We supply tools to commercial kitchens, and our customers want a hand-operated french fry cutter that lives on the counter.
It turns one raw potato at a time into strips, all day, in wet and salty surroundings.

1. **Volume and price.** 4,000 a year. This is a mid-priced product: cost matters, but it must outlast the cheap ones.
2. **Cut.** 3/8 inch (9.5 mm) square strips, one potato per stroke. The strips must leave the cutter without being picked out.
3. **Potatoes.** Up to 70 mm thick and 130 mm long. The potato must stay centred by itself, so that the loading hand is away before the stroke begins.
4. **Effort.** One arm, no power. A firm 70 mm potato may need no more than 200 N at the hand. A gloved hand needs 95 mm of clear width.
5. **Strength.** Blunt blades and jams happen. 1,500 N along the stroke must leave nothing permanently bent.
6. **Space.** Fixed parts within 230 mm wide and 350 mm long. No more than 420 mm high at any point of the stroke.
7. **Mass.** No more than 5.5 kg, since one person carries and fits it.
8. **Fixing.** Screwed to the counter with ordinary 6 mm screws.
9. **Washing.** Everything that cuts or pushes the potato comes off without tools and can be brushed clean. No bare iron or rusting steel anywhere.
10. **Refitting.** Kitchen staff must not be able to put the cutting part back the wrong way round and use it.
11. **Fingers.** Keep 25 mm between the counter and any moving part that passes over it.
12. **Range.** Other strip sizes will follow. They should reuse the body of the cutter.

## Design

**What the potato asks for**

A 130 mm potato needs a loading gap somewhat longer than itself, and the pusher must then travel right through the blades or the strips stay in the grid. I set the gap at 147 mm. With blades 12 mm deep, the stroke comes to 160 mm.

I estimate 420 N to push a firm 70 mm potato through sharp blades, to be confirmed by test. At 200 N on the hand, the lever must multiply by more than 2.1 before friction, so I aim for 3 or better. The structural case is 1,500 N.

**Lying down, corner down**

A vertical press would let the strips drop, but it stacks up 130 mm for the strips, 12 mm of grid, the 147 mm gap and 23 mm of pusher. That is 312 mm, and the 108 mm left under the height limit is too little for a lever. So the potato travels horizontally.

On a flat floor it would roll off centre. I turn the square grid onto its corner and carry its two lower sides rearward as a 90 degree trough. The potato then centres itself sideways, whatever its thickness. It drops in between two guide rods with 121 mm of clear width.

**A lever whose fulcrum swings**

The simplest lever pivots on the frame and pushes the carriage. For a 160 mm stroke over about 102 degrees its arm is 103 mm, and the arm's end rises and falls by 103 × (1 − cos 51°) = 38 mm. A slot would have to absorb that under full thrust, in potato juice.

Instead I pin the handle to the carriage and hold its tail with two links anchored under the front of the trough. The links swing, the carriage runs straight, and every joint is a plain pin. The tail passes through a slot in the rear part of the trough's bottom.

The eyes are 103 mm apart and the grip is 231 mm from the carriage pin. With the tail straight below, the ratio is about (227 + 103) / 103 = 3.2, which is close to the lowest in the stroke. So 420 N needs 131 N, or about 160 N with an allowance for friction.

At 1,500 N the hand would supply 470 N, and the moment at the pivot is 470 × 0.231 = 109 N·m. On the 12.7 × 21 mm shank that gives about 117 MPa. As-cast aluminium yields near there, so the handle is ductile iron, which yields from about 250 MPa, sand cast and nickel plated. Plastic bushes line its eyes, so the pins do not wear the plating. The links are 3 mm stainless, 16 mm wide. Even if they took the whole 1,500 N, the two sections beside the 8 mm holes would see 1,500 / 48 = 31 MPa.

**Keeping fingers between blades**

The pusher's fingers pass the blades with 0.9 mm a side in the outer cells and more inside. A cast trough with scraps in it cannot guide to that. The carriage therefore runs on two 12.7 mm ground stainless rods, 134 mm apart, in flanged acetal bushings at both ends of 43 mm sleeves. At 1,500 N the pin also pushes up or down with roughly 300 N near mid stroke. That is 150 N per rod, which bends a 217 mm span by about 0.13 mm, at some 40 MPa.

The stroke ends when the front bushings meet rubber rings, with the floors of the pusher's slots 2.2 mm from the edges. If the rings squash by 1 mm or wear away, pads on the carriage meet the frame and 1.2 mm remains.

**The grid**

Two separate layers of blades, one behind the other, would be easy to make. They would need fingers 12 mm longer and 12 mm more stroke. I halve the blades into each other instead, eight each way at 9.525 mm pitch. The first set is notched from the back and rests on the second, which is notched from the edge, so the thrust ends up in 8 mm of uncut back.

Under a 70 mm potato the middle cross blade takes a band one pitch wide: 1,500 × 9.5 × 70 / (π × 35²) = 260 N. The moment is 260 × (88/4 − 70/8) = 3.4 N·m and the stress in the uncut back about 460 MPa. That is within hardened 420 stainless, ground to a 15 degree edge after hardening. The notch roots are rounded against cracks; I estimate up to 750 MPa there, still to be tested.

The blade ends sit in four slotted acetal strips, which set the pitch. A new strip size needs new strips, blades and pusher; the holder, its cover and everything else stay.

The blade set hangs on the two rods' front ends and one stud below, each with a wing nut. A 70 mm potato lies 10 mm below the line of the rods, inside the triangle of the nuts. Each rod then takes about 630 N, or 31 MPa in its M6 thread. The rods' 9.9 mm pilots centre the holder. If the set goes on backwards, the cover's 6.6 mm holes stop on the pilots and no thread is left for the nuts.

**Making 4,000 a year**

The frame is one A356 gravity die casting with the trough, both uprights, foot bars and link lug. A fabricated frame would put weld seams where juice collects, and would need the two rod holes lined up after welding. The die needs draft and fillets, and the seat, bosses and holes are machined. Carriage and blade holder are cast the same way.

The clevis is investment cast stainless, so its ears hold the pin without bushes. Rods and pins are turned. Blades and links are stamped, and the cover is laser cut from 5 mm stainless. The pusher is moulded in polypropylene round two brass inserts, and the grip is vinyl moulded over the handle. Bushes, rubber rings, clips, screws, nuts and the stud are bought.

**Putting it together**

1. Press the lug bush into the frame and screw in the stud.
2. Build the carriage with bushings, clevis and pusher, and lower it into the trough.
3. Feed each rod in from the front, through a rubber ring and a sleeve, until its shoulder meets the rear boss. Hold it by its flats and tighten the rear nut.
4. Drop the bushed handle's tail through the slot. Pin it to the clevis, then fit the links.
5. Lay strips, first blades and cross blades in the holder, screw on the cover, and fix the set with the wing nuts.

**Check against the brief**

- **Volume and price:** the processes suit 4,000 a year; not costed. Nor is it shown that the cutter outlasts the cheap ones: that takes an endurance test of bushes, blades and plating before release.
- **Cut:** the strip size is met, with a pitch of 9.525 mm. The inner fingers end 0.3 mm beyond the blades' backs. Those of the outer row stop 2.7 mm short of the outermost blades' backs, so whether short pieces drop from there is to be tested; if they stay, these fingers must grow from 11.5 mm to the inner ones' 14.5 mm. The four corner cells have no finger, and the two cells beside the bottom corner have only part of one. A potato thinner than about 60 mm dips into the bottom corner and can leave a sliver there, to be picked out by hand, so for thin potatoes this part of the need is missed. The trough needs a wider round at its bottom, to keep thin potatoes above that cell; the radius has to be worked out together with the pusher's lower edge, which runs close above, and a trial before the mould is ordered must show that the two part fingers, trimmed to suit, still clear their cells.
- **Potatoes:** met, with a 147 mm gap and an 85.7 mm square opening.
- **Effort:** about 160 N by estimate, to be tested. An 82 mm potato also fits the grid, but would need about 220 N. Hand width is met at 110 mm.
- **Strength:** pins, links, rods, handle and the blades' uncut backs pass by hand sums. The clevis pin, the most loaded, bends under 1,500 × (21.5/4 − 13.6/8) = 5.5 N·m, or 113 MPa, and soft stainless yields near 200 MPa. The notch roots, the frame, the carriage, the pusher, at an estimated 14 MPa, and the blade set's top corner, which has no wing nut, are to be tested at 1,500 N.
- **Space:** met. 204 mm wide, 300 mm long, and about 385 mm at the handle's highest point.
- **Mass:** met, 4.5 kg by estimate.
- **Fixing:** met, with six 7 mm holes at the rear and two 7.5 mm slots in front.
- **Washing:** met for removal and brushing, but not yet for rust. Hardened 420 stainless, in the blades, can spot with rust if left wet and salty. Would you accept blades that staff must dry after washing? If not, a steel that resists salt better has to be found, and tested for edge and strength. Three wing nuts free the grid and two thumb screws the pusher. The blades lie loose once the cover is unscrewed, so staff should wash the set whole. The rods and pins are drawn in 303 stainless, which pits in salt, and must change to 316. The handle's nickel needs a specified thickness and a salt spray test, as iron rusts through pores.
- **Refitting:** met. Backwards, the set would reach 10 + 17.7 = 27.7 mm out, and the threads end at 25 mm.
- **Fingers:** met. The handle's tail passes about 27 mm over the counter at mid stroke, so that the tolerances of the castings can't eat into the 25 mm. The legs are 15 mm longer for this than the mechanism itself needs: on the shorter ones the tail would pass at about 12 mm. The price is a higher grip and more metal.
- **Range:** met, as above.

Two smaller points remain. The bushings have only 0.1 mm of play on the rods, to be checked after pressing in. A side wing nut that comes tight lying level, or a bottom one that comes tight upright, stands over a corner cell's exit and has to be turned aside.

The model that follows still has the narrow trough bottom. It belongs to the frame casting, and the pusher's lower edge must follow it, so the cutter can't be released, nor the frame's die or the pusher's mould ordered, until it is changed. The blades wait for your answer on drying and for the test of their notch roots, the rods and pins for their new steel, and the handle for its plating.

design.py (build123d, millimetres) builds the pieces and their assembly, and ends with product, the parts list, where each made piece names the folder of its shop programs. Its other words: bodies: what moves as one, the first standing still; joins: how the copies of a body hold; joints: a tree, each at 0 in the pose drawn; holds_by: the pair that keeps a setting, or hand, or load; stops: copies that meet at the end of a range; loops: pins that close a linkage; order: each copy with the way it comes from, and how far; show: about six seconds of the product at work; stands: false if it is held, hung or bolted down; mounted: what a wall, door or bench holds; carries: the load of its use; yearly: how many are made in a year; spec: the ratings, loads, sizes and flows of such a product.

FILE: design.py
"""Lever french fry cutter, 3/8 inch cut. The potato travels along +x."""
from functools import cache
from math import acos, atan2, cos, degrees, dist, radians, sin, sqrt, tan

from build123d import *


# Layout
SIDES = (-1, 1)
AXIS_Z = 140  # height of the rods and of the grid's centre
ROD_Y = 67
SPAN = 217  # between the rod bosses; x = 0 is the rear bosses' inner face
DRAFT = 1.5
SCREW_THREAD, SCREW_HOLE_D = 5, 5.5  # clevis

# Frame
UPRIGHT_T = 14
SEAT_X = SPAN + UPRIGHT_T
BOSS_R, BOSS_Z, BOSS_TOP = 13, AXIS_Z - 2, AXIS_Z + 9.5
GATEWAY_Y = 55.5  # the push block passes between the front bosses
FACED_Z = 124  # the bosses are milled on both faces above this
LEG_Y, WAIST_Y = (50, 67.5), 48
KNEE_Z = 52
LEG_BACK = [(-UPRIGHT_T, 21, 14), (-37, 0)]  # x, z, radius: a leg sweeps out onto its foot bar
WINDOW_Z = 60
NOTCH_Z = 85  # apex of the rear upright's V
FOOT_Y, FOOT_T = 102, 7
FOOT_X = (-13, -33.5)  # the rear foot bar between its pads
PAD_X, PAD_Y = -38, 76
FRONT_X = 252.5
FOOT_HOLES = [(x, side * y) for x, y in ((-29, 93), (-25, 83.5), (-22, 41)) for side in SIDES]
FOOT_HOLE_D = 7
FOOT_SLOT_X, FOOT_SLOT_Y, FOOT_SLOT_L = 242.5, 86, 19  # one in each front foot
TROUGH_Z, TROUGH_R, TROUGH_T = 80, 12, 5  # apex of the V, radius of its bottom, wall
FLANGE_Y, FLANGE_Z = 62, 122
PARTING_Z = FLANGE_Z - TROUGH_T
SLOT_W, SLOT_END = 18, 128
REST_X, REST_Z = 92, 85  # the links of the open handle rest on a flat under both lips of the slot
BLEND_R = 2  # between trough and uprights
INNER_FACE = [(1.1, 155), (1.8, PARTING_Z), (0.1, 28), (FOOT_X[0], 9), (FOOT_X[0] - 0.4, 0)]  # x, z down an upright
LUG_W, LUG_R, LUG_TOP = 16, 10, TROUGH_Z + 3  # anchor of the links

# Guide rods: each comes in through the front boss, and its nut clamps the rear boss against a shoulder
ROD_D, ROD_PLAY = 12.7, 0.1  # 1/2 inch ground bar
ROD_THREAD, ROD_TAIL = 8, 10.5
RELIEF_D, RELIEF_W = 7.4, 2
PILOT_D, PILOT_X = 10, (SEAT_X - 1, SEAT_X + 10)  # centres the blade set, and holds a reversed one off the threads
FLATS_AF, FLATS_L, FLATS_R = 8, 10, 3  # on the pilot, for the spanner that holds the rod
STUD_THREAD, STUD_L = 6, 25  # the rod's front end carries the blade set
STUD_Z, STUD_ROOT = AXIS_Z - ROD_Y, 12  # a third stud holds the blade set's bottom corner
BUMPER_D, BUMPER_T, BUMPER_SQUEEZE = 12, 3.5, 1

# Linkage
PIN_D, PIN_PLAY = 8, 0.08
PIVOT = (166, AXIS_Z)  # x, z of the pin in the clevis
TAIL = (103, 58)  # pin between handle and links
ANCHOR = (204, 53)  # pin between links and frame
LINK_L = dist(ANCHOR, TAIL)
LINK_W, LINK_T, LINK_GAP = 16, 3, 16
EYE_D, EYE_L, EYE_FLANGE_D, EYE_FLANGE_T = 10, 7.5, 15, 1  # two plastic bushes line each eye of the handle
LUG_BUSH_L = 12
PIN_HEAD_D, PIN_HEAD_T, PIN_TIP = 12, 2.5, 3
CLIP_D, CLIP_T = 6, 0.7
GROOVE_W = CLIP_T + 0.05

# Carriage, with z along the rods from the sleeves' front face
CARRIAGE_X = 196
PLATE_A, PLATE_R = 78.5, 5
PLATE_BACK, PLATE_FRONT = -2, 11
PLATE_KEEL, BLOCK_KEEL = 40, 46  # plate and block end this far below the axis, to clear the open handle
SLEEVE_D, SLEEVE_L = 24.5, 43
ARM_H, ARM_ROOT, ARM_BLEND = 23.5, 30, 4
ARM_BACK = [(37, 2), (38, -8, 10), (47, -15, 10), (54, -34, 4), (ROD_Y + 5, -38)]  # x, z, radius: from the plate out to a sleeve
CONE_R, CONE_Z = (30, 26), -6
THUMB_Z, THUMB_THREAD, THUMB_L, THUMB_HOLE_D = -8.5, 4, 25, 4.5
BUSH_D, BUSH_L, BUSH_FLANGE_D, BUSH_FLANGE_T = 15.875, 15.9, 22.2, 1.6  # 1/2 x 5/8 inch, one at each end of a sleeve
STEP_X = ROD_Y - BUSH_FLANGE_D / 2 - 0.5  # from here outward a sleeve's front is milled back by one flange
STOP_X, STOP_Y, STOP_L, STOP_W = STEP_X - 0.5, -8.5, 13, 5  # a pad on each arm lands on the front boss once the bumper is squeezed
CLEVIS_R, CLEVIS_T, CLEVIS_SCREW = 25, 4, 18.5  # two screws
LOCK_T = 1.2  # spring washer under each
CLEVIS_X = CARRIAGE_X + CONE_Z
EAR_T, EAR_R, EAR_GAP = 5.5, 9.5, 16
LONG_GRIP = EAR_GAP + 2 * EAR_T + 0.3
SHORT_GRIP = LINK_GAP + 2 * LINK_T + 0.3

# Grid and push block
PITCH, BLADES = 9.525, 8
LINES = [(i - (BLADES - 1) / 2) * PITCH for i in range(BLADES)]
OPENING, OPENING_R = (BLADES + 1) * PITCH, 6
BLOCK_X = CARRIAGE_X + PLATE_FRONT
BLOCK_T, RIM_L, FINGER_GAP = 8, 11.5, 2.5
BLOCK_WALL, RIB_W = 3, 2.5  # its back has four wide, shallow pockets that a brush reaches
FINGER_A, FINGER_L = 5.5, 14.5  # the fingers inside the outer row are solid, and reach past the blades' backs
THUMB_Y = LINES[-2] * sqrt(2)
INSERT_AF, INSERT_L = 7, 6
PEGS, PEG_D, PEG_L, PEG_PLAY = [(0, -LINES[BLADES // 2] * sqrt(2)), (0, THUMB_Y)], 5, 6, 0.2  # they set the block on the carriage, one way up only
HOLDER_A, HOLDER_R, HOLDER_T = 114, 9, 12.7
COVER_T, STUD_HOLE_D = 5, 6.6
COVER_THREAD, COVER_HOLE_D = 4, 4.5
CORNER, RIM = ROD_Y / sqrt(2), 51.5
ROD_HOLES = [(side * CORNER, -side * CORNER) for side in SIDES]
STUD_HOLE = (-CORNER, -CORNER)
SCREW_HOLES = [(CORNER, CORNER), (-RIM, 0), (0, -RIM)]
COVER_X = SEAT_X + HOLDER_T
TAB_W = 9  # width of the spacers, and of the blades in the outer cells; their ends bear on the cover
POCKET_DEPTH, POCKET_PLAY = TAB_W + 0.1, 0.2
SPACER_L, SPACER_T, SPACER_R, SPACER_SLOT = 74, 4, 3, 0.8
BLADE_W, BLADE_T, BLADE_END, BEVEL = 12, 0.7, 2.5, 15
BLADE_L = OPENING + 2 * BLADE_END
BACK_L = 2 * LINES[-1] + 4  # over the inner cells a blade's back stands into the cover's opening
NOTCH_W, ROOT_W, ROOT_R = 0.85, 1.8, 0.8  # a notch widens to a round root, against cracks
ROOT_Y = 4  # the first blades lie on the cross blades this far behind the edges, so that the uncut backs carry the thrust

# Handle, about its pivot
HANDLE_W, HANDLE_R, HANDLE_DRAFT = 12.7, 2.5, 1
HUB_D, HUB_W = 17, EAR_GAP - 2 * EYE_FLANGE_T - 0.4
TAIL_AT = (TAIL[0] - PIVOT[0], TAIL[1] - PIVOT[1])
TAIL_W = 18
SHANK_BACK = [(-70, -19.5, 30), (-35.5, 6.5, 22)]  # x, z, radius, from the tail up to the loop
SHANK_FRONT = [(-8, 22, 5), (24, -10, 10), (-22, -10, 25), (-47.5, -29, 14)]  # from the loop round the pivot down to the tail
LOOP_AT, LOOP_ANGLE, LOOP_T = (-4, 0, 88.5), 47, 25.5
LOOP = Plane(LOOP_AT, x_dir=(cos(radians(LOOP_ANGLE)), 0, sin(radians(LOOP_ANGLE))), z_dir=(-sin(radians(LOOP_ANGLE)), 0, cos(radians(LOOP_ANGLE))))
LOOP_Y = (57, 69)
BAR_X = (150, 170.5)  # the crossbar, along the loop
CROWN = LOOP_Y[1] * tan(radians(HANDLE_DRAFT))
LOOP_OUTSIDE = [(71.5, -HANDLE_W / 2, 22), (108.5, -LOOP_Y[1], 15), (BAR_X[1] - CROWN, -LOOP_Y[1], 12), (BAR_X[1], 0)]
HAND_HOLE = [(BAR_X[0] + CROWN, 0), (BAR_X[0], -LOOP_Y[0], 9), (116.5, -LOOP_Y[0], 8), (98, -25, 25), (97, 0)]
GRIP_X, GRIP_T = 126.5, 2

# Travel of the carriage from where it stands
ARM_L, OPEN_Z = dist(PIVOT, TAIL), REST_Z - LINK_W / 2
BACK = ANCHOR[0] - sqrt(LINK_L ** 2 - (OPEN_Z - ANCHOR[1]) ** 2) - sqrt(ARM_L ** 2 - (AXIS_Z - OPEN_Z) ** 2) - PIVOT[0]
FORWARD = SPAN - BUMPER_T - CARRIAGE_X

UP = (Align.CENTER, Align.CENTER, Align.MIN)
DOWN = (Align.CENTER, Align.CENTER, Align.MAX)


def outline(*corners):
    """A face from corners (x, y) or (x, y, radius)."""
    points = [c[:2] for c in corners]
    clockwise = sum(a[0] * b[1] - a[1] * b[0] for a, b in zip(points, points[1:] + points[:1])) < 0
    with BuildSketch(mode=Mode.PRIVATE) as sketch:
        Polygon(*points[::-1] if clockwise else points, align=None)
        for x, y, r in (c for c in corners if len(c) == 3):
            fillet(sketch.vertices().sort_by_distance((x, y, 0))[0], r)
    return sketch.face()


def both_sides(*half):
    """Corners of a half outline, followed by their mirror image in x = 0."""
    return [*half, *[(-c[0], *c[1:]) for c in reversed(half) if c[0]]]


def sharp_edges(part):
    """The edges at which two faces meet in a corner."""
    normals = {}
    for face in part.faces():
        for edge in face.edges():
            normals.setdefault(edge, []).append(face.normal_at(edge @ 0.5))
    return ShapeList(edge for edge, n in normals.items() if n[0].dot(n[-1]) < 0.9)


def trough_vee(offset, top):
    """Corners of the trough's V, moved outward by offset, from its right rim at the height top to its left."""
    apex = TROUGH_Z - offset * sqrt(2)
    return [(top - apex, top), (0, apex, TROUGH_R + offset), (apex - top, top)]


def outboard():
    """All that lies behind the rear upright's inner face."""
    with BuildPart() as room:
        with BuildSketch(Plane.XZ):
            add(outline(*INNER_FACE[1:], (-70, 0), (-70, 170), (5, 170), (5, PARTING_Z)))
        extrude(amount=140, both=True)
        with BuildSketch(Plane.YZ):  # inside the trough the face leans like its upper part
            add(outline(*trough_vee(TROUGH_T, PARTING_Z)))
        extrude(amount=5)
        (top_x, top_z), (ridge_x, ridge_z) = INNER_FACE[:2]
        split(bisect_by=Plane((ridge_x, 0, ridge_z), z_dir=(top_z - ridge_z, 0, ridge_x - top_x)), keep=Keep.BOTTOM)
    return room.part


@cache
def legs():
    """The rear upright down to its foot bar: V notch, two rod bosses, and two legs cranked outward."""
    under_boss = (ROD_Y + BOSS_R / sqrt(2), BOSS_Z - BOSS_R / sqrt(2))
    waist = (WAIST_Y, under_boss[1] - under_boss[0] + WAIST_Y)
    with BuildPart() as upright:
        with BuildSketch(Plane.YZ.offset(3)) as end_view:
            add(outline(*both_sides((7, NOTCH_Z + 7, 8), (ROD_Y - 9, NOTCH_Z + ROD_Y - 9), under_boss, (*waist, 12),
                                    (LEG_Y[1], KNEE_Z, 20), (LEG_Y[1], 3), (LEG_Y[0], 3), (LEG_Y[0], WINDOW_Z, 6))))
            with Locations(*[(side * ROD_Y, BOSS_Z) for side in SIDES]):
                Circle(BOSS_R)
            split(bisect_by=Plane.ZX.offset(BOSS_TOP), keep=Keep.BOTTOM)
            fillet(end_view.vertices().group_by(Axis.Y)[-1], 5)
            for side in SIDES:
                fillet(end_view.vertices().sort_by_distance((side * (ROD_Y - BOSS_R), BOSS_Z))[0], 6)
        extrude(amount=-40, taper=DRAFT)
        with BuildSketch(Plane.XZ):
            add(outline((5, 0), (5, AXIS_Z + 25), (-UPRIGHT_T, AXIS_Z + 25), *LEG_BACK))
        extrude(amount=FOOT_Y, both=True, mode=Mode.INTERSECT)
        fillet(sharp_edges(upright.part).filter_by(lambda e: e.center().X < 1 - UPRIGHT_T and e.center().Z > 5), 1.5)
    return upright.part


def upright_on_foot(foot_end):
    with BuildPart() as upright:
        with BuildSketch(Plane.YZ.offset(FOOT_X[0] + 1)):
            add(outline(*both_sides((FOOT_Y, -3), (FOOT_Y, FOOT_T, 2.5))))
        extrude(amount=foot_end - FOOT_X[0] - 1, taper=DRAFT)
        fillet(upright.faces().sort_by(Axis.X)[0].edges().filter_by(lambda e: e.center().Z > 0), 1.2)
        add(legs())
        add(outboard(), mode=Mode.INTERSECT)
    return upright.part


def gateway():
    """The opening of the front upright, which carries the trough's V on to the blades."""
    right, bottom, left = trough_vee(0, TROUGH_Z + GATEWAY_Y)
    with BuildPart() as opening:
        with BuildSketch(Plane.YZ.offset(SPAN - 5)):
            add(outline((GATEWAY_Y + 1, AXIS_Z + 25), (*right, 5), bottom, (*left, 5), (-GATEWAY_Y - 1, AXIS_Z + 25)))
        extrude(amount=UPRIGHT_T + 10)
    return opening.part


def trough_section():
    right, bottom, left = trough_vee(0, FLANGE_Z)
    under = trough_vee(TROUGH_T, PARTING_Z)
    return outline((FLANGE_Y, PARTING_Z), (FLANGE_Y - 0.1, FLANGE_Z, 2), right, bottom, left, (0.1 - FLANGE_Y, FLANGE_Z, 2),
                   (-FLANGE_Y, PARTING_Z), (*under[2], 3), under[1], (*under[0], 3))


def blend(high, low, far_corner):
    """The trough's rear end, filleted onto the inner face from high to low; the side of the wall toward far_corner is kept."""
    face = Plane((low[0] - 0.05, 0, low[1]), x_dir=(0, 1, 0), z_dir=(high[1] - low[1], 0, low[0] - high[0]))
    with BuildPart() as end:
        with BuildSketch(Plane.YZ):
            add(trough_section())
        extrude(amount=3 * BLEND_R)
        with Locations(face):
            Box(300, 300, 3, align=DOWN)
        fillet(sharp_edges(end.part).filter_by(lambda e: abs(face.to_local_coords(e.center()).Z) < 0.01 and e.length < 200), BLEND_R)
        split(bisect_by=face)
        with BuildSketch(Plane.YZ):
            right, bottom, left = trough_vee(TROUGH_T / 2, PARTING_Z)
            y, z = far_corner
            add(outline((y, z), (y, PARTING_Z), right, bottom, left, (-y, PARTING_Z), (-y, z)))
        extrude(amount=3 * BLEND_R, mode=Mode.INTERSECT)
    return end.part


def link_rest():
    """The room under the slot that the links swing into."""
    with BuildPart() as room:
        with BuildSketch(Plane.XZ):
            add(outline((REST_X - 10, REST_Z - 10), (REST_X, REST_Z), (SLOT_END - 6, REST_Z), (SLOT_END + 4, REST_Z - 10)))
        extrude(amount=SLOT_W, both=True)
    return room.part


@cache
def frame_casting():
    """The frame before its holes and faces are machined."""
    blends = [blend(*INNER_FACE[:2], (ROD_Y, AXIS_Z)), blend(*INNER_FACE[1:3], (FLANGE_Y, WINDOW_Z))]
    with BuildPart() as casting:
        with BuildSketch(Plane.YZ.offset(-3)):
            add(trough_section())
        extrude(amount=SPAN + 6)
        add([*blends, *(end.mirror(Plane.YZ.offset(SPAN / 2)) for end in blends)])
        with BuildSketch(Plane.XY.offset(TROUGH_Z - 5)):  # slot for the handle's tail
            with Locations((SLOT_END, 0)):
                RectangleRounded(SLOT_END + 20, SLOT_W, 4, align=(Align.MAX, Align.CENTER))
        extrude(amount=20, taper=-DRAFT, mode=Mode.SUBTRACT)
        add(link_rest(), mode=Mode.SUBTRACT)
        add([upright_on_foot(PAD_X), upright_on_foot(SPAN - FRONT_X).mirror(Plane.YZ.offset(SPAN / 2))])
        with BuildPart() as lug:
            with BuildSketch(Plane.XY.offset(LUG_TOP)):
                with Locations((SPAN - 15, 0)):
                    Rectangle(50, LUG_W)
            extrude(amount=-LUG_TOP, taper=DRAFT)
            with BuildSketch(Plane.XZ):
                x, z = ANCHOR[0], ANCHOR[1] - LUG_R
                add(outline((x - 2 * LUG_R, LUG_TOP), (x - LUG_R + 2, z, LUG_R - 1), (x + LUG_R - 0.5, z, LUG_R - 1), (SPAN - 2, WINDOW_Z + 1), (SPAN + 4, WINDOW_Z + 1), (SPAN + 4, LUG_TOP)))
            extrude(amount=LUG_W, both=True, mode=Mode.INTERSECT)
        add(gateway(), mode=Mode.SUBTRACT)
        with BuildSketch():  # the rear foot bar is narrower between its pads
            add(outline(*both_sides((PAD_Y + 3, PAD_X - 3), (PAD_Y - 3, FOOT_X[1], 4))).rotate(Axis.Z, -90))
        extrude(amount=FOOT_T, mode=Mode.SUBTRACT)
    return casting.part


def foot_slots():
    with BuildPart() as slots:
        with BuildSketch():
            with Locations(*[(FOOT_SLOT_X, side * FOOT_SLOT_Y) for side in SIDES]):
                SlotOverall(FOOT_SLOT_L, FOOT_HOLE_D + 0.5, rotation=90)
        extrude(amount=FOOT_T + 1, taper=2)
    return slots.part


def make_frame():
    with BuildPart() as frame:
        add(frame_casting())
        add(foot_slots(), mode=Mode.SUBTRACT)
        with Locations((SPAN / 2, 0, FACED_Z)):
            Box(SPAN, 2 * FOOT_Y, 40, align=UP, mode=Mode.SUBTRACT)
        with Locations(*FOOT_HOLES):
            Cylinder(FOOT_HOLE_D / 2, 3 * FOOT_T, mode=Mode.SUBTRACT)
        for x, d in ((-UPRIGHT_T, ROD_THREAD), (SPAN, ROD_D)):
            with Locations(Plane.YZ.offset(x)), Locations(*[(side * ROD_Y, AXIS_Z) for side in SIDES]):
                Cylinder((d + ROD_PLAY) / 2, UPRIGHT_T, align=UP, mode=Mode.SUBTRACT)
        with Locations(Plane.YZ.offset(SEAT_X)), Locations((0, STUD_Z)):
            Cylinder(STUD_THREAD / 2, STUD_ROOT + 2, align=DOWN, mode=Mode.SUBTRACT)
            Cylinder((STUD_THREAD - 1) / 2, STUD_ROOT + 5, align=DOWN, mode=Mode.SUBTRACT)
        with Locations(Plane.XZ), Locations(ANCHOR):
            Cylinder(EYE_D / 2, 2 * LUG_W, mode=Mode.SUBTRACT)
    return frame.part


def make_guide_rod():
    """z is the product's x. M8 at the rear; at the front a pilot with two flats, then an M6 stud."""
    r, t, p, s, neck = ROD_D / 2, ROD_THREAD / 2, (PILOT_D - ROD_PLAY) / 2, STUD_THREAD / 2, RELIEF_D / 2
    rear, tip = -UPRIGHT_T - ROD_TAIL, SEAT_X + STUD_L
    with BuildPart() as rod:
        with BuildSketch(Plane.XZ):
            add(outline((0, rear), (t - 1, rear), (t, rear + 1), (t, -RELIEF_W), (neck, -RELIEF_W), (neck, 0), (r - 0.3, 0), (r, 0.3),
                        (r, PILOT_X[0] - 0.3), (r - 0.3, PILOT_X[0]), (p, PILOT_X[0]), (p, PILOT_X[1] - 0.8), (p - 0.8, PILOT_X[1]),
                        (s, PILOT_X[1]), (s, tip - 1), (s - 1, tip), (0, tip)))
        revolve(axis=Axis.Z)
        with BuildSketch(Plane.XZ), Locations((0, PILOT_X[1])), GridLocations(FLATS_AF + FLATS_R * 2, 0, 2, 1):
            SlotOverall(2 * FLATS_L, 2 * FLATS_R, rotation=90)
        extrude(amount=ROD_D, both=True, mode=Mode.SUBTRACT)
    return rod.part


def push_plate(keel):
    """The corner-down square of carriage and push block."""
    with BuildSketch(mode=Mode.PRIVATE) as plate:
        RectangleRounded(PLATE_A, PLATE_A, PLATE_R, rotation=45)
        with Locations((0, -keel)):
            Rectangle(PLATE_A, PLATE_A, align=(Align.CENTER, Align.MAX), mode=Mode.SUBTRACT)
    return plate.sketch


@cache
def carriage_casting():
    with BuildPart() as arm:
        with BuildSketch():
            with Locations((ARM_ROOT, 0)):
                Rectangle(ROD_Y + 1 - ARM_ROOT, ARM_H, align=(Align.MIN, Align.CENTER))
        extrude(amount=-SLEEVE_L + 4, taper=DRAFT)
        with BuildSketch(Plane.XZ):
            add(outline(*ARM_BACK, (ROD_Y + 5, 2)))
        extrude(amount=ARM_H, both=True, mode=Mode.INTERSECT)
        fillet(sharp_edges(arm.part).filter_by(lambda e: abs(e.center().Y) > 8 and e.center().Z < -1 and e.center().X < ROD_Y - 1), 2)
        with BuildSketch():
            with Locations((ROD_Y, 0)):
                Circle(SLEEVE_D / 2)
        extrude(amount=-SLEEVE_L, taper=1)
        fillet(arm.faces().sort_by(Axis.Z)[0].edges(), 0.8)
        with BuildSketch(), Locations((STOP_X, STOP_Y)):
            Rectangle(STOP_L, STOP_W, align=(Align.MAX, Align.CENTER))
        extrude(amount=BUMPER_T - BUMPER_SQUEEZE, taper=3)
        with BuildPart():  # the arm's front sweeps into the plate's upper side
            with BuildSketch(Plane.XZ.rotated((0, 0, 45))):
                side = PLATE_A / 2 - 0.2
                add(outline((side - 2, 0), (side + ARM_BLEND, 0), (side + ARM_BLEND, ARM_BLEND), (side - 2, ARM_BLEND)))
                with Locations((side + ARM_BLEND, ARM_BLEND)):
                    Circle(ARM_BLEND, mode=Mode.SUBTRACT)
            extrude(amount=PLATE_A / 2 - PLATE_R)
            with BuildSketch():
                Rectangle(2 * STEP_X, ARM_H)
            extrude(amount=PLATE_FRONT, taper=DRAFT, mode=Mode.INTERSECT)
    with BuildPart() as casting:
        extrude(push_plate(PLATE_KEEL), PLATE_FRONT, taper=DRAFT)
        extrude(push_plate(PLATE_KEEL), PLATE_BACK, taper=30)
        with Locations((0, 0, CONE_Z)):
            Cone(CONE_R[1], CONE_R[0], PLATE_BACK - CONE_Z, align=UP)
        fillet(casting.edges().filter_by_position(Axis.Z, PLATE_BACK - 0.1, PLATE_BACK + 0.1), 1.5)
        add([arm.part, arm.part.mirror(Plane.YZ)])
        with Locations(*[(side * THUMB_Y, 0, THUMB_Z) for side in SIDES]):
            Cone(5.5, 6.5, PLATE_BACK - THUMB_Z, align=UP)
    return casting.part

def make_carriage():
    with BuildPart() as carriage:
        add(carriage_casting())
        with GridLocations(2 * ROD_Y, 0, 2, 1):
            Hole(BUSH_D / 2)
        with GridLocations(2 * STEP_X + 2 * SLEEVE_D, 0, 2, 1):
            Box(2 * SLEEVE_D, 2 * SLEEVE_D, 2 * BUSH_FLANGE_T, mode=Mode.SUBTRACT)
        with Locations((0, 0, PLATE_FRONT)), Locations(*PEGS):
            Hole(PEG_D / 2, PEG_L + 0.5)
        with GridLocations(2 * THUMB_Y, 0, 2, 1):
            Hole(THUMB_HOLE_D / 2)
        with GridLocations(0, 2 * CLEVIS_SCREW, 1, 2):
            Hole(SCREW_THREAD / 2)
    return carriage.part

@cache
def clevis_casting():
    """z points away from the carriage."""
    reach = CLEVIS_X - PIVOT[0]
    with BuildPart() as casting:
        Cylinder(CLEVIS_R, CLEVIS_T, align=UP)
        fillet(casting.edges().sort_by(Axis.Z)[-1], 1.2)
        with BuildSketch(Plane.YZ.offset(EAR_GAP / 2), Plane.YZ.offset(-EAR_GAP / 2 - EAR_T)):
            with Locations((0, reach)):
                Circle(EAR_R)
                Rectangle(2 * EAR_R, reach - CLEVIS_T, align=(Align.CENTER, Align.MAX))
        extrude(amount=EAR_T)
        fillet(casting.edges().filter_by(GeomType.LINE).filter_by_position(Axis.Z, CLEVIS_T - 0.1, CLEVIS_T + 0.1), 1.5)
    return casting.part


def make_clevis():
    with BuildPart() as clevis:
        add(clevis_casting())
        with GridLocations(0, 2 * CLEVIS_SCREW, 1, 2):
            Hole(SCREW_HOLE_D / 2)
        with Locations(Plane.YZ), Locations((0, CLEVIS_X - PIVOT[0])):
            Hole(PIN_D / 2)
    return clevis.part


@cache
def block_body():
    """The push block without its inserts; z = 0 lies on the carriage."""
    inside = LINES[-1] + FINGER_GAP / 2
    with BuildPart() as block:
        with BuildSketch(Plane.XY.offset(BLOCK_T)):  # the outer row, without the four corners
            with PolarLocations(inside, 4, start_angle=45), GridLocations(0, PITCH, 1, BLADES - 1):
                Rectangle(PLATE_A / 2 - inside, PITCH - FINGER_GAP, align=(Align.MIN, Align.CENTER))
        extrude(amount=RIM_L, taper=1)
        with BuildSketch(Plane.XY.offset(BLOCK_T)):
            with Locations(Rot(0, 0, 45)), GridLocations(PITCH, PITCH, BLADES - 1, BLADES - 1):
                Rectangle(FINGER_A, FINGER_A)
        extrude(amount=FINGER_L, taper=1)
        extrude(push_plate(BLOCK_KEEL), BLOCK_T + FINGER_L, taper=0.75, mode=Mode.INTERSECT)
        extrude(push_plate(BLOCK_KEEL), BLOCK_T, taper=0.75)
        with BuildSketch():
            offset(push_plate(BLOCK_KEEL), -RIB_W)
            for angle in (0, 90):
                Rectangle(2 * PLATE_A, RIB_W, rotation=angle, mode=Mode.SUBTRACT)
            with GridLocations(2 * THUMB_Y, 0, 2, 1):
                Circle(INSERT_AF, mode=Mode.SUBTRACT)
            with Locations(*PEGS):
                Circle(PEG_D / 2 + 0.2, mode=Mode.SUBTRACT)
        extrude(amount=BLOCK_T - BLOCK_WALL, taper=3, mode=Mode.SUBTRACT)
        with BuildSketch(), Locations(*PEGS):
            Circle((PEG_D - PEG_PLAY) / 2)
        extrude(amount=-PEG_L, taper=0.75)
        chamfer(block.edges().group_by(Axis.Z)[0], 0.6)
    return block.part


def make_push_block():
    with BuildPart() as block:
        add(block_body())
        with GridLocations(2 * THUMB_Y, 0, 2, 1):
            add(insert_body(), mode=Mode.SUBTRACT)
    return block.part


@cache
def handle_casting():
    """Origin on the pivot. One half is drawn, drafted away from the parting at y = 0, and mirrored."""
    on_loop = lambda u, n: tuple(LOOP.from_local_coords((u, 0, n * LOOP_T / 2)))[::2]
    tail_end = [(TAIL_AT[0] + side * TAIL_W / 2, TAIL_AT[1] - TAIL_W / 2, 8.5) for side in (1, -1)]
    with BuildPart() as half:
        with BuildSketch(Plane.XZ):
            add(outline(tail_end[1], *SHANK_BACK, (*on_loop(-3.5, 1), 15), on_loop(200, 1), on_loop(200, -1), (*on_loop(-1, -1), 15), *SHANK_FRONT, tail_end[0]))
        extrude(amount=LOOP_Y[1] + 2, taper=HANDLE_DRAFT)
        with BuildSketch(LOOP.offset(-150)):
            add(outline((-230, 0), (-230, -HANDLE_W / 2), *LOOP_OUTSIDE, *HAND_HOLE))
        extrude(amount=300, mode=Mode.INTERSECT)
        fillet(sharp_edges(half.part).filter_by(lambda e: e.center().Y < -1), HANDLE_R)
    with BuildPart() as casting:
        add([half.part, half.part.mirror(Plane.XZ)])
        with Locations(Plane.XZ), Locations((0, 0), TAIL_AT):
            Cylinder(HUB_D / 2, HUB_W)
    return casting.part


def make_handle():
    with BuildPart() as handle:
        add(handle_casting())
        with Locations(Plane.XZ), Locations((0, 0), TAIL_AT):
            Cylinder(EYE_D / 2, 2 * HUB_W, mode=Mode.SUBTRACT)
    return handle.part


def grip_body():
    """The grip's outside, in the plane of the loop."""
    with BuildPart() as body:
        for x, y, r, taper, mode in ((BAR_X[1] + GRIP_T, LOOP_Y[1] + GRIP_T, 14, 1, Mode.ADD), (BAR_X[0] - GRIP_T, LOOP_Y[0] - GRIP_T, 8, -1, Mode.SUBTRACT)):
            with BuildSketch():
                RectangleRounded(2 * x, 2 * y, r)
            extrude(amount=LOOP_T / 2 + GRIP_T, taper=taper, mode=mode)
        fillet(body.faces().sort_by(Axis.Z)[-1].edges(), HANDLE_R + GRIP_T)
        mirror(about=Plane.XY)
        split(bisect_by=Plane.YZ.offset(GRIP_X))
    return body.part


def make_grip():
    with BuildPart() as grip:
        add(grip_body())
        add(LOOP.to_local_coords(handle_casting()), mode=Mode.SUBTRACT)
    return grip.part


def make_link():
    with BuildPart() as link:
        with BuildSketch():
            SlotCenterToCenter(LINK_L, LINK_W)
            with GridLocations(LINK_L, 0, 2, 1):
                Circle(PIN_D / 2, mode=Mode.SUBTRACT)
        extrude(amount=LINK_T)
    return link.part


def make_pin(grip):
    """The head stands on z = 0, and the groove for the clip begins one grip below it."""
    with BuildPart() as pin:
        Cylinder(PIN_HEAD_D / 2, PIN_HEAD_T, align=UP)
        Cylinder((PIN_D - PIN_PLAY) / 2, grip + PIN_TIP, align=DOWN)
        ends = pin.edges().filter_by(GeomType.CIRCLE).sort_by(Axis.Z)
        chamfer([ends[0], ends[-1]], 0.5)
        with BuildSketch(Plane.XY.offset(-grip)):
            Circle(PIN_D)
            Circle(CLIP_D / 2, mode=Mode.SUBTRACT)
        extrude(amount=-GROOVE_W, mode=Mode.SUBTRACT)
    return pin.part


def make_clevis_pin():
    return make_pin(LONG_GRIP)


def make_link_pin():
    return make_pin(SHORT_GRIP)


@cache
def holder_casting():
    """z = 0 lies on the frame."""
    with BuildPart() as casting:
        with BuildSketch(Plane.XY.offset(HOLDER_T)):
            RectangleRounded(HOLDER_A, HOLDER_A, HOLDER_R)
        extrude(amount=-HOLDER_T, taper=DRAFT)
        with BuildSketch():
            RectangleRounded(OPENING, OPENING, OPENING_R)
        extrude(amount=HOLDER_T, taper=-2, mode=Mode.SUBTRACT)
    return casting.part


def make_blade_holder():
    with BuildPart() as holder:
        add(holder_casting())
        with BuildSketch(Plane.XY.offset(HOLDER_T)):  # pockets for the spacers
            for angle in (0, 90):
                RectangleRounded(OPENING + 2 * SPACER_T + POCKET_PLAY, SPACER_L + POCKET_PLAY, SPACER_R, rotation=angle)
        extrude(amount=-POCKET_DEPTH, mode=Mode.SUBTRACT)
        for places, d in ((ROD_HOLES, PILOT_D), ([STUD_HOLE], STUD_HOLE_D), (SCREW_HOLES, COVER_THREAD)):
            with Locations(*places):
                Hole(d / 2)
    return holder.part


def make_spacer():
    """z = 0 lies on the pocket's wall, and the slots open toward the grid."""
    with BuildPart() as spacer:
        with BuildSketch(Plane.XY.offset(SPACER_T)):
            Rectangle(SPACER_L, TAB_W)
        extrude(amount=-SPACER_T, taper=0.75)
        fillet(spacer.edges().filter_by(Axis.Y).group_by(Axis.Z)[0], SPACER_R)
        with BuildSketch(Plane.XY.offset(SPACER_T - BLADE_END - 0.1)):
            with GridLocations(PITCH, 0, BLADES, 1):
                Rectangle(SPACER_SLOT, 2 * TAB_W)
        extrude(amount=SPACER_T, taper=-1, mode=Mode.SUBTRACT)
    return spacer.part


def blade_outline():
    """Corners of a blade's blank, with the edge along y = 0."""
    return both_sides((BLADE_L / 2, 0), (BLADE_L / 2, TAB_W), (BACK_L / 2 + 2, TAB_W, 2), (BACK_L / 2, BLADE_W, 1))


def notch(way):
    """Corners of a notch that opens toward the blade's back (1) or its edge (-1)."""
    root = ROOT_Y - way * 0.02
    mouth = BLADE_W + 0.5 if way > 0 else -0.5
    return both_sides((NOTCH_W / 2, mouth), (NOTCH_W / 2, root + way * ROOT_W), (ROOT_W / 2, root + way * (ROOT_R + 0.2)), (ROOT_W / 2, root, ROOT_R))


def make_blade(way):
    land = BLADE_T / 2 / tan(radians(BEVEL / 2))
    with BuildPart() as blade:
        with BuildSketch():
            add(outline(*blade_outline()))
            with GridLocations(PITCH, 0, BLADES, 1):
                add(outline(*notch(way)), mode=Mode.SUBTRACT)
        extrude(amount=BLADE_T)
        with BuildSketch(Plane.YZ):
            add(outline((0, BLADE_T / 2), (2 * land, -BLADE_T / 2), (2 * BLADE_W, -BLADE_T), (2 * BLADE_W, 2 * BLADE_T), (2 * land, 1.5 * BLADE_T)))
        extrude(amount=BLADE_L, both=True, mode=Mode.INTERSECT)
    return blade.part


def make_first_blade():
    return make_blade(1)


def make_cross_blade():
    return make_blade(-1)


def make_cover():
    with BuildPart() as cover:
        with BuildSketch():
            RectangleRounded(HOLDER_A, HOLDER_A, HOLDER_R)
            RectangleRounded(OPENING, OPENING, OPENING_R, mode=Mode.SUBTRACT)
            with Locations(*ROD_HOLES, STUD_HOLE):
                Circle(STUD_HOLE_D / 2, mode=Mode.SUBTRACT)
            with Locations(*SCREW_HOLES):
                Circle(COVER_HOLE_D / 2, mode=Mode.SUBTRACT)
        extrude(amount=COVER_T)
    return cover.part


# Bought parts


def make_ring(bore, outside, thickness):
    with BuildPart() as ring:
        Cylinder(outside / 2, thickness, align=UP)
        Hole(bore / 2)
    return ring.part


def make_flanged_bush(bore, outside, length, flange_d, flange_t):
    """The flange stands on z = 0."""
    with BuildPart() as bush:
        Cylinder(flange_d / 2, flange_t, align=UP)
        Cylinder(outside / 2, length - flange_t, align=DOWN)
        ends = bush.edges().filter_by(GeomType.CIRCLE).sort_by(Axis.Z)
        chamfer([ends[0], ends[-1]], 0.4)
        Hole(bore / 2)
    return bush.part


def make_stud():
    """z = 0 lies on the frame, where the run-out of the short thread jams."""
    with BuildPart() as stud:
        Cylinder(STUD_THREAD / 2, STUD_L, align=UP)
        Cylinder(STUD_THREAD / 2, STUD_ROOT, align=DOWN)
        chamfer(stud.edges().filter_by(GeomType.CIRCLE), 0.6)
    return stud.part


def make_rod_nut():
    with BuildPart() as nut:
        with BuildSketch(Plane.XZ):
            add(outline((4, 0), (6.5, 0), (7.6, 0.8), (7.6, 6), (6.5, 6.8), (4, 6.8)))
        revolve(axis=Axis.Z)
        with BuildSketch():
            RegularPolygon(6.5, 6, major_radius=False)
        extrude(amount=6.8, mode=Mode.INTERSECT)
    return nut.part


def make_bumper():
    with BuildPart() as bumper:
        Torus((BUMPER_D + BUMPER_T) / 2, BUMPER_T / 2)
    return bumper.part


def make_clevis_screw():
    with BuildPart() as screw:
        Cylinder(4.75, 3.7, align=UP)
        fillet(screw.edges().sort_by(Axis.Z)[-1], 2)
        Cylinder(2.5, 12, align=DOWN)
        with Locations((0, 0, 3.7)), PolarLocations(0, 2, angular_range=180):
            Box(4.8, 1, 2.2, align=DOWN, mode=Mode.SUBTRACT)
    return screw.part


def make_lock_washer():
    with BuildPart() as washer:
        add(make_ring(5.1, 9.2, LOCK_T))
        with Locations(Location((4, 0, LOCK_T / 2), (30, 0, 0))):
            Box(4, 0.3, 4 * LOCK_T, mode=Mode.SUBTRACT)
    return washer.part


def make_cover_screw():
    with BuildPart() as screw:
        Cylinder(3.5, 4, align=UP)
        fillet(screw.edges().sort_by(Axis.Z)[-1], 0.4)
        Cylinder(COVER_THREAD / 2, 16, align=DOWN)
        with BuildSketch(Plane.XY.offset(4)):
            RegularPolygon(1.5, 6, major_radius=False)
        extrude(amount=-2, mode=Mode.SUBTRACT)
    return screw.part


def make_thumb_screw():
    with BuildPart() as screw:
        with Locations(Plane.XZ), Locations((0, 8.5)):
            Cylinder(6, 2.5)
        fillet(screw.edges().filter_by(GeomType.CIRCLE), 0.6)
        Cylinder(4.5, 2, align=UP)
        with Locations((0, 0, 2)):
            Cone(3.5, 2, 2.5, align=UP)
        Cylinder(THUMB_THREAD / 2, THUMB_L, align=DOWN)
    return screw.part


def insert_body():
    """The plastic keys on the hexagon, and flows into the waist."""
    with BuildPart() as body:
        with BuildSketch():
            RegularPolygon(INSERT_AF / 2, 6, major_radius=False)
        extrude(amount=INSERT_L)
        with Locations((0, 0, INSERT_L / 3)):
            add(make_ring(INSERT_AF - 1.4, 2 * INSERT_AF, INSERT_L / 3), mode=Mode.SUBTRACT)
    return body.part


def make_insert():
    with BuildPart() as insert:
        add(insert_body())
        Hole(THUMB_THREAD / 2)
    return insert.part


def make_wing_nut():
    with BuildPart() as nut:
        with BuildSketch(Plane.XZ):
            add(outline(*both_sides((8, 1), (13.5, 8, 1.6), (13.5, 13.5, 1.6), (9, 13.5, 1.6), (4.5, 4.3))))
        extrude(amount=1.25, both=True)
        fillet(nut.edges().group_by(Axis.Y)[0] + nut.edges().group_by(Axis.Y)[-1], 0.6)
        Cone(5.5, 4.5, 4.5, align=UP)
        Hole(STUD_THREAD / 2)
    return nut.part


def make_clip():
    with BuildPart() as clip:
        add(make_ring(CLIP_D, 12, CLIP_T))
        with BuildSketch():
            add(outline((0, 2.6), (2, 2.6), (7, 4), (7, -4), (2, -2.6), (0, -2.6)))
        extrude(amount=CLIP_T, mode=Mode.SUBTRACT)
    return clip.part


def forward(x, y=0, z=0):
    """A place on the cutter's axis, or y and z off it, with the piece's z toward the blades."""
    return Plane((x, y, AXIS_Z + z), x_dir=(0, 1, 0), z_dir=(1, 0, 0)).location


def rearward(x, y=0, z=0):
    return forward(x, y, z) * Rot(0, 180, 0)


def across(pin, y):
    """A place on a pin's axis, with the piece's z toward +y."""
    return Plane((pin[0], y, pin[1]), x_dir=(0, 0, -1), z_dir=(0, 1, 0)).location


if __name__ == "__main__":
    rod, link, link_pin, spacer, clip = make_guide_rod(), make_link(), make_link_pin(), make_spacer(), make_clip()
    bushing = make_flanged_bush(ROD_D + ROD_PLAY, BUSH_D, BUSH_L, BUSH_FLANGE_D, BUSH_FLANGE_T)
    eye_bush = make_flanged_bush(PIN_D, EYE_D, EYE_L, EYE_FLANGE_D, EYE_FLANGE_T)
    first_blade, cross_blade = make_first_blade(), make_cross_blade()
    handle_at = Location((PIVOT[0], 0, PIVOT[1]))
    link_at = Plane(((TAIL[0] + ANCHOR[0]) / 2, 0, (TAIL[1] + ANCHOR[1]) / 2), x_dir=(ANCHOR[0] - TAIL[0], 0, ANCHOR[1] - TAIL[1]), z_dir=(0, 1, 0)).location
    edge_at, cover_at = forward(COVER_X - TAB_W), forward(COVER_X) * Rot(0, 0, 45)
    pins = [(PIVOT, LONG_GRIP), (TAIL, SHORT_GRIP), (ANCHOR, SHORT_GRIP)]
    assembly = Compound(children=[
        Location() * make_frame(),  # Frame-1
        *[forward(0, side * ROD_Y) * rod for side in SIDES],  # Guide rod
        *[rearward(-UPRIGHT_T, side * ROD_Y) * make_ring(8.4, 16, 1.6) for side in SIDES],  # Rod washer
        *[rearward(-UPRIGHT_T - 1.6, side * ROD_Y) * make_rod_nut() for side in SIDES],  # Rod nut
        *[forward(SPAN - BUMPER_T / 2, side * ROD_Y) * make_bumper() for side in SIDES],  # Bumper
        forward(CARRIAGE_X) * make_carriage(),  # Carriage-1
        *[forward(CARRIAGE_X - BUSH_FLANGE_T, side * ROD_Y) * bushing for side in SIDES],  # Bushing
        *[rearward(CARRIAGE_X - SLEEVE_L, side * ROD_Y) * bushing for side in SIDES],  # Bushing
        rearward(CLEVIS_X) * make_clevis(),  # Clevis-1
        *[rearward(CLEVIS_X - CLEVIS_T, 0, side * CLEVIS_SCREW) * make_lock_washer() for side in SIDES],  # Lock washer
        *[rearward(CLEVIS_X - CLEVIS_T - LOCK_T, 0, side * CLEVIS_SCREW) * make_clevis_screw() for side in SIDES],  # Clevis screw
        forward(BLOCK_X) * make_push_block(),  # Push block-1
        *[forward(BLOCK_X, side * THUMB_Y) * make_insert() for side in SIDES],  # Insert
        *[rearward(CARRIAGE_X + THUMB_Z, side * THUMB_Y) * Rot(0, 0, -20) * make_thumb_screw() for side in SIDES],  # Thumb screw
        handle_at * make_handle(),  # Handle-1
        handle_at * LOOP.location * make_grip(),  # Grip-1
        *[across(pin, 0) * Rot(flip, 0, 0) * Pos(0, 0, HUB_W / 2) * eye_bush for flip in (180, 0) for pin in (PIVOT, TAIL)],  # Handle bush
        across(ANCHOR, -LUG_BUSH_L / 2) * make_ring(PIN_D, EYE_D, LUG_BUSH_L),  # Lug bush-1
        *[link_at * Pos(0, 0, y) * link for y in (-LINK_GAP / 2 - LINK_T, LINK_GAP / 2)],  # Link
        across(PIVOT, LONG_GRIP / 2) * make_clevis_pin(),  # Clevis pin-1
        *[across(pin, SHORT_GRIP / 2) * link_pin for pin in (TAIL, ANCHOR)],  # Link pin
        *[across(pin, -grip / 2 - CLIP_T) * clip for pin, grip in pins],  # Clip
        forward(SEAT_X) * Rot(0, 0, 45) * make_blade_holder(),  # Blade holder-1
        *[edge_at * Rot(0, 0, a) * Pos(0, OPENING / 2 + SPACER_T, TAB_W / 2) * Rot(90, 0, 0) * spacer for a in range(45, 360, 90)],  # Spacer
        *[edge_at * Rot(0, 0, 45) * Pos(0, u + BLADE_T / 2) * Rot(90, 0, 0) * first_blade for u in LINES],  # First blade
        *[edge_at * Rot(0, 0, 135) * Pos(0, u + BLADE_T / 2) * Rot(90, 0, 0) * cross_blade for u in LINES],  # Cross blade
        cover_at * make_cover(),  # Cover-1
        *[cover_at * Pos(*at, COVER_T) * make_cover_screw() for at in SCREW_HOLES],  # Cover screw
        forward(SEAT_X, 0, -ROD_Y) * make_stud(),  # Stud-1
        *[forward(COVER_X + COVER_T, side * ROD_Y) * Rot(0, 0, 90) * make_wing_nut() for side in SIDES],  # Wing nut
        forward(COVER_X + COVER_T, 0, -ROD_Y) * make_wing_nut(),  # Wing nut-3
    ])


def lever_angle(travel):
    """How far the handle has turned forward when the carriage has moved by travel."""
    def tail_angle(x):
        reach = dist((x, AXIS_Z), ANCHOR)
        return atan2(AXIS_Z - ANCHOR[1], ANCHOR[0] - x) + acos((ARM_L ** 2 + reach ** 2 - LINK_L ** 2) / (2 * ARM_L * reach))
    return degrees(tail_angle(PIVOT[0] + travel) - tail_angle(PIVOT[0]))


def copies(name, count=2):
    return [f"{name}-{n + 1}" for n in range(count)]


def put(names, way, travel):
    return {"put": names, "from": way, "travel": travel}


def thread(male, d, pitch, start, end):
    return {"male": male, "d": d, "pitch": pitch, "from": start, "to": end}


OPEN, SHUT = lever_angle(BACK), lever_angle(FORWARD)
FRONT, REAR, ABOVE, NEAR, FAR = [1, 0, 0], [-1, 0, 0], [0, 0, 1], [0, -1, 0], [0, 1, 0]
STAINLESS = {"material": "stainless steel 304", "finish": "stainless steel"}
PLASTIC_BUSH = {"material": "filled pa6 with solid lubricant", "finish": "dark grey plastic"}
product = {
    "name": "Lever french fry cutter, 3/8 inch cut",
    "yearly": 4000,
    "pieces": {
        "Frame": {"folder": "frame", "material": "aluminium A356", "finish": "aluminium",
                  "threads": [thread(False, STUD_THREAD, 1, [SEAT_X, 0, STUD_Z], [SEAT_X - STUD_ROOT - 2, 0, STUD_Z])]},
        "Guide rod": {"folder": "guide_rod", "material": "stainless steel 303", "finish": "stainless steel",
                      "threads": [thread(True, ROD_THREAD, 1.25, [0, 0, 2 - UPRIGHT_T], [0, 0, -UPRIGHT_T - ROD_TAIL]),
                                  thread(True, STUD_THREAD, 1, [0, 0, COVER_X], [0, 0, SEAT_X + STUD_L])]},
        "Carriage": {"folder": "carriage", "material": "aluminium A356", "finish": "aluminium"},
        "Clevis": {"folder": "clevis", **STAINLESS},
        "Push block": {"folder": "push_block", "material": "PP", "finish": "black plastic"},
        "Handle": {"folder": "handle", "material": "ductile iron", "finish": "nickel"},
        "Grip": {"folder": "grip", "material": "PVC", "finish": "black plastic"},
        "Link": {"folder": "link", **STAINLESS},
        "Clevis pin": {"folder": "clevis_pin", "material": "stainless steel 303", "finish": "stainless steel"},
        "Link pin": {"folder": "link_pin", "material": "stainless steel 303", "finish": "stainless steel"},

        "Blade holder": {"folder": "blade_holder", "material": "aluminium A356", "finish": "aluminium"},
        "Spacer": {"folder": "spacer", "material": "acetal (POM)", "finish": "dark grey plastic"},
        "First blade": {"folder": "first_blade", "material": "stainless steel 420", "finish": "stainless steel"},
        "Cross blade": {"folder": "cross_blade", "material": "stainless steel 420", "finish": "stainless steel"},
        "Cover": {"folder": "cover", **STAINLESS},
        "Bushing": {"bought": "flanged plain bush 1/2 x 5/8 x 5/8 inch, flange 7/8, plastic", "material": "acetal (POM)", "finish": "#d8d8de plastic", "grams": 2},
        "Handle bush": {"bought": "flanged plain bush 8 x 10 x 7.5, flange 15, plastic", **PLASTIC_BUSH, "grams": 0.45},
        "Lug bush": {"bought": "plain sleeve bush 8 x 10 x 12, plastic", **PLASTIC_BUSH, "grams": 0.5},

        "Stud": {"bought": "stud DIN 835 M6 x 25", **STAINLESS, "grams": 7,
                 "threads": [thread(True, STUD_THREAD, 1, [0, 0, 0], [0, 0, -STUD_ROOT]), thread(True, STUD_THREAD, 1, [0, 0, 7], [0, 0, STUD_L])]},
        "Rod washer": {"bought": "ISO7089 M8", **STAINLESS},
        "Rod nut": {"bought": "ISO4032 M8", **STAINLESS},
        "Bumper": {"bought": "ORING 12x3.5", "material": "rubber NBR", "finish": "black rubber"},
        "Lock washer": {"bought": "spring lock washer M5, DIN 127 B, 5.1 x 9.2 x 1.2", **STAINLESS, "grams": 0.4},
        "Clevis screw": {"bought": "ISO7045 M5x12", **STAINLESS},
        "Cover screw": {"bought": "ISO4762 M4x16", **STAINLESS},
        "Insert": {"bought": "hexagon insert for moulding in, M4, 7 across flats x 6", "material": "brass C360", "finish": "brass", "grams": 1.3,
                   "threads": [thread(False, THUMB_THREAD, 0.7, [0, 0, 0], [0, 0, INSERT_L])]},
        "Clip": {"bought": "DIN6799 6", **STAINLESS},
        "Thumb screw": {"bought": "spade-head thumb screw with shoulder, M4 x 25", **STAINLESS, "grams": 6, "threads": [thread(True, THUMB_THREAD, 0.7, [0, 0, 0], [0, 0, -THUMB_L])]},
        "Wing nut": {"bought": "wing nut, American form, M6, span 27", **STAINLESS, "grams": 4.4, "threads": [thread(False, STUD_THREAD, 1, [0, 0, 0], [0, 0, 4.5])]},
    },
    "bodies": {  # each pin with its clip is free to turn in all its eyes
        "frame": ["Frame-1"],
        "carriage": ["Carriage-1", *copies("Bushing", 4), "Clevis-1", *copies("Lock washer"), *copies("Clevis screw"),
                     "Push block-1", *copies("Insert"), *copies("Thumb screw"), "Clevis pin-1", "Clip-1"],
        "handle": ["Handle-1", "Grip-1", *copies("Handle bush", 4)],
        "links": [*copies("Link"), *copies("Link pin"), "Clip-2", "Clip-3"],
    },
    "joins": [
        *[[bushing, "Carriage-1", "press"] for bushing in copies("Bushing", 4)],
        *[[bush, "Handle-1", "press"] for bush in copies("Handle bush", 4)],
        ["Lug bush-1", "Frame-1", "press"],
        *[[insert, "Push block-1", "overmould"] for insert in copies("Insert")],
        *[[clip, pin, "snap"] for clip, pin in zip(copies("Clip", 3), ["Clevis pin-1", *copies("Link pin")])],
        ["Grip-1", "Handle-1", "overmould"],
    ],
    "joints": [
        {"name": "stroke", "type": "slide", "on": "frame", "moves": "carriage", "at": [CARRIAGE_X, ROD_Y, AXIS_Z], "axis": FRONT},
        {"name": "lever", "type": "hinge", "on": "carriage", "moves": "handle", "at": [PIVOT[0], 0, PIVOT[1]], "axis": FAR, "range": [OPEN, SHUT], "holds_by": "posed"},
        {"name": "swing", "type": "hinge", "on": "frame", "moves": "links", "at": [ANCHOR[0], 0, ANCHOR[1]], "axis": FAR},
    ],
    "loops": [{"between": ["links", "handle"], "at": [TAIL[0], 0, TAIL[1]], "axis": FAR}],
    "stops": [{"joint": "lever", "at": OPEN, "between": ["Link-1", "Frame-1"]}, {"joint": "lever", "at": SHUT, "between": ["Bushing-1", "Bumper-1"]}],
    "order": [
        {"put": ["Frame-1"]},
        put(["Lug bush-1"], FAR, 20),
        put(["Stud-1"], FRONT, 20),
        {"group": "carriage", "steps": [
            {"put": ["Carriage-1"]},
            put(["Bushing-1", "Bushing-2"], FRONT, 20),
            put(["Bushing-3", "Bushing-4"], REAR, 20),
            put(["Clevis-1"], REAR, 50),
            put(copies("Lock washer"), REAR, 30),
            put(copies("Clevis screw"), REAR, 30),
            {"group": "block", "steps": [{"put": ["Push block-1"]}, put(copies("Insert"), REAR, 10)]},
            put(["@block"], FRONT, 20),
            put(copies("Thumb screw"), REAR, 40)]},
        {"put": ["@carriage"], "path": [[-40, 0, 0], [0, 0, 100]]},
        put(copies("Bumper"), ABOVE, 30),  # held in line by hand, and stretched over the rod as it comes through
        put(copies("Guide rod"), FRONT, 290),
        put(copies("Rod washer"), REAR, 15),
        put(copies("Rod nut"), REAR, 15),
        {"group": "handle", "steps": [
            {"put": ["Handle-1"]},
            put(["Grip-1"], list(LOOP.x_dir), 50),  # the grip is formed on the loop, not pushed on
            put(["Handle bush-1", "Handle bush-2"], NEAR, 15),
            put(["Handle bush-3", "Handle bush-4"], FAR, 15)]},
        {"put": ["@handle"], "path": [[-50, 0, 0], [0, 0, 130]]},
        put(["Clevis pin-1"], FAR, 33),
        put(["Clip-1"], ABOVE, 20),
        put(["Link-1"], NEAR, 100),
        put(["Link-2"], FAR, 100),
        put(copies("Link pin"), FAR, 100),
        put(["Clip-2", "Clip-3"], ABOVE, 10),
        {"group": "blade set", "steps": [
            {"put": ["Blade holder-1"]},
            put(copies("Spacer", 4), FRONT, 15),
            put(copies("First blade", BLADES), FRONT, 15),
            put(copies("Cross blade", BLADES), FRONT, 15),
            put(["Cover-1"], FRONT, 15),
            put(copies("Cover screw", 3), FRONT, 20)]},
        put(["@blade set"], FRONT, 40),
        put(copies("Wing nut", 3), FRONT, 20),
    ],
    "show": [{"move": {"lever": OPEN}, "seconds": 2}, {"move": {"lever": SHUT}, "seconds": 1.2}, {"move": {"lever": OPEN}, "seconds": 1.6}, {"move": {"lever": 0}, "seconds": 1.2}],
    "spec": {
        "size": [None, 203, None], "grams": 4540,
        "work": [{"drive": "lever", "by": "arm", "out": "stroke", "travel": 160, "newtons": 420}],
        "loads": [{"on": "Push block-1", "newtons": 1500, "way": REAR}, {"on": "Cover-1", "newtons": 1500, "way": FRONT}, {"joint": "lever", "newtons": 250}],
    },
    "carries": [{"on": copies("Cross blade", BLADES), "newtons": 1500, "way": FRONT}],
    "stands": False,
    "mounted": ["Frame-1"],
}
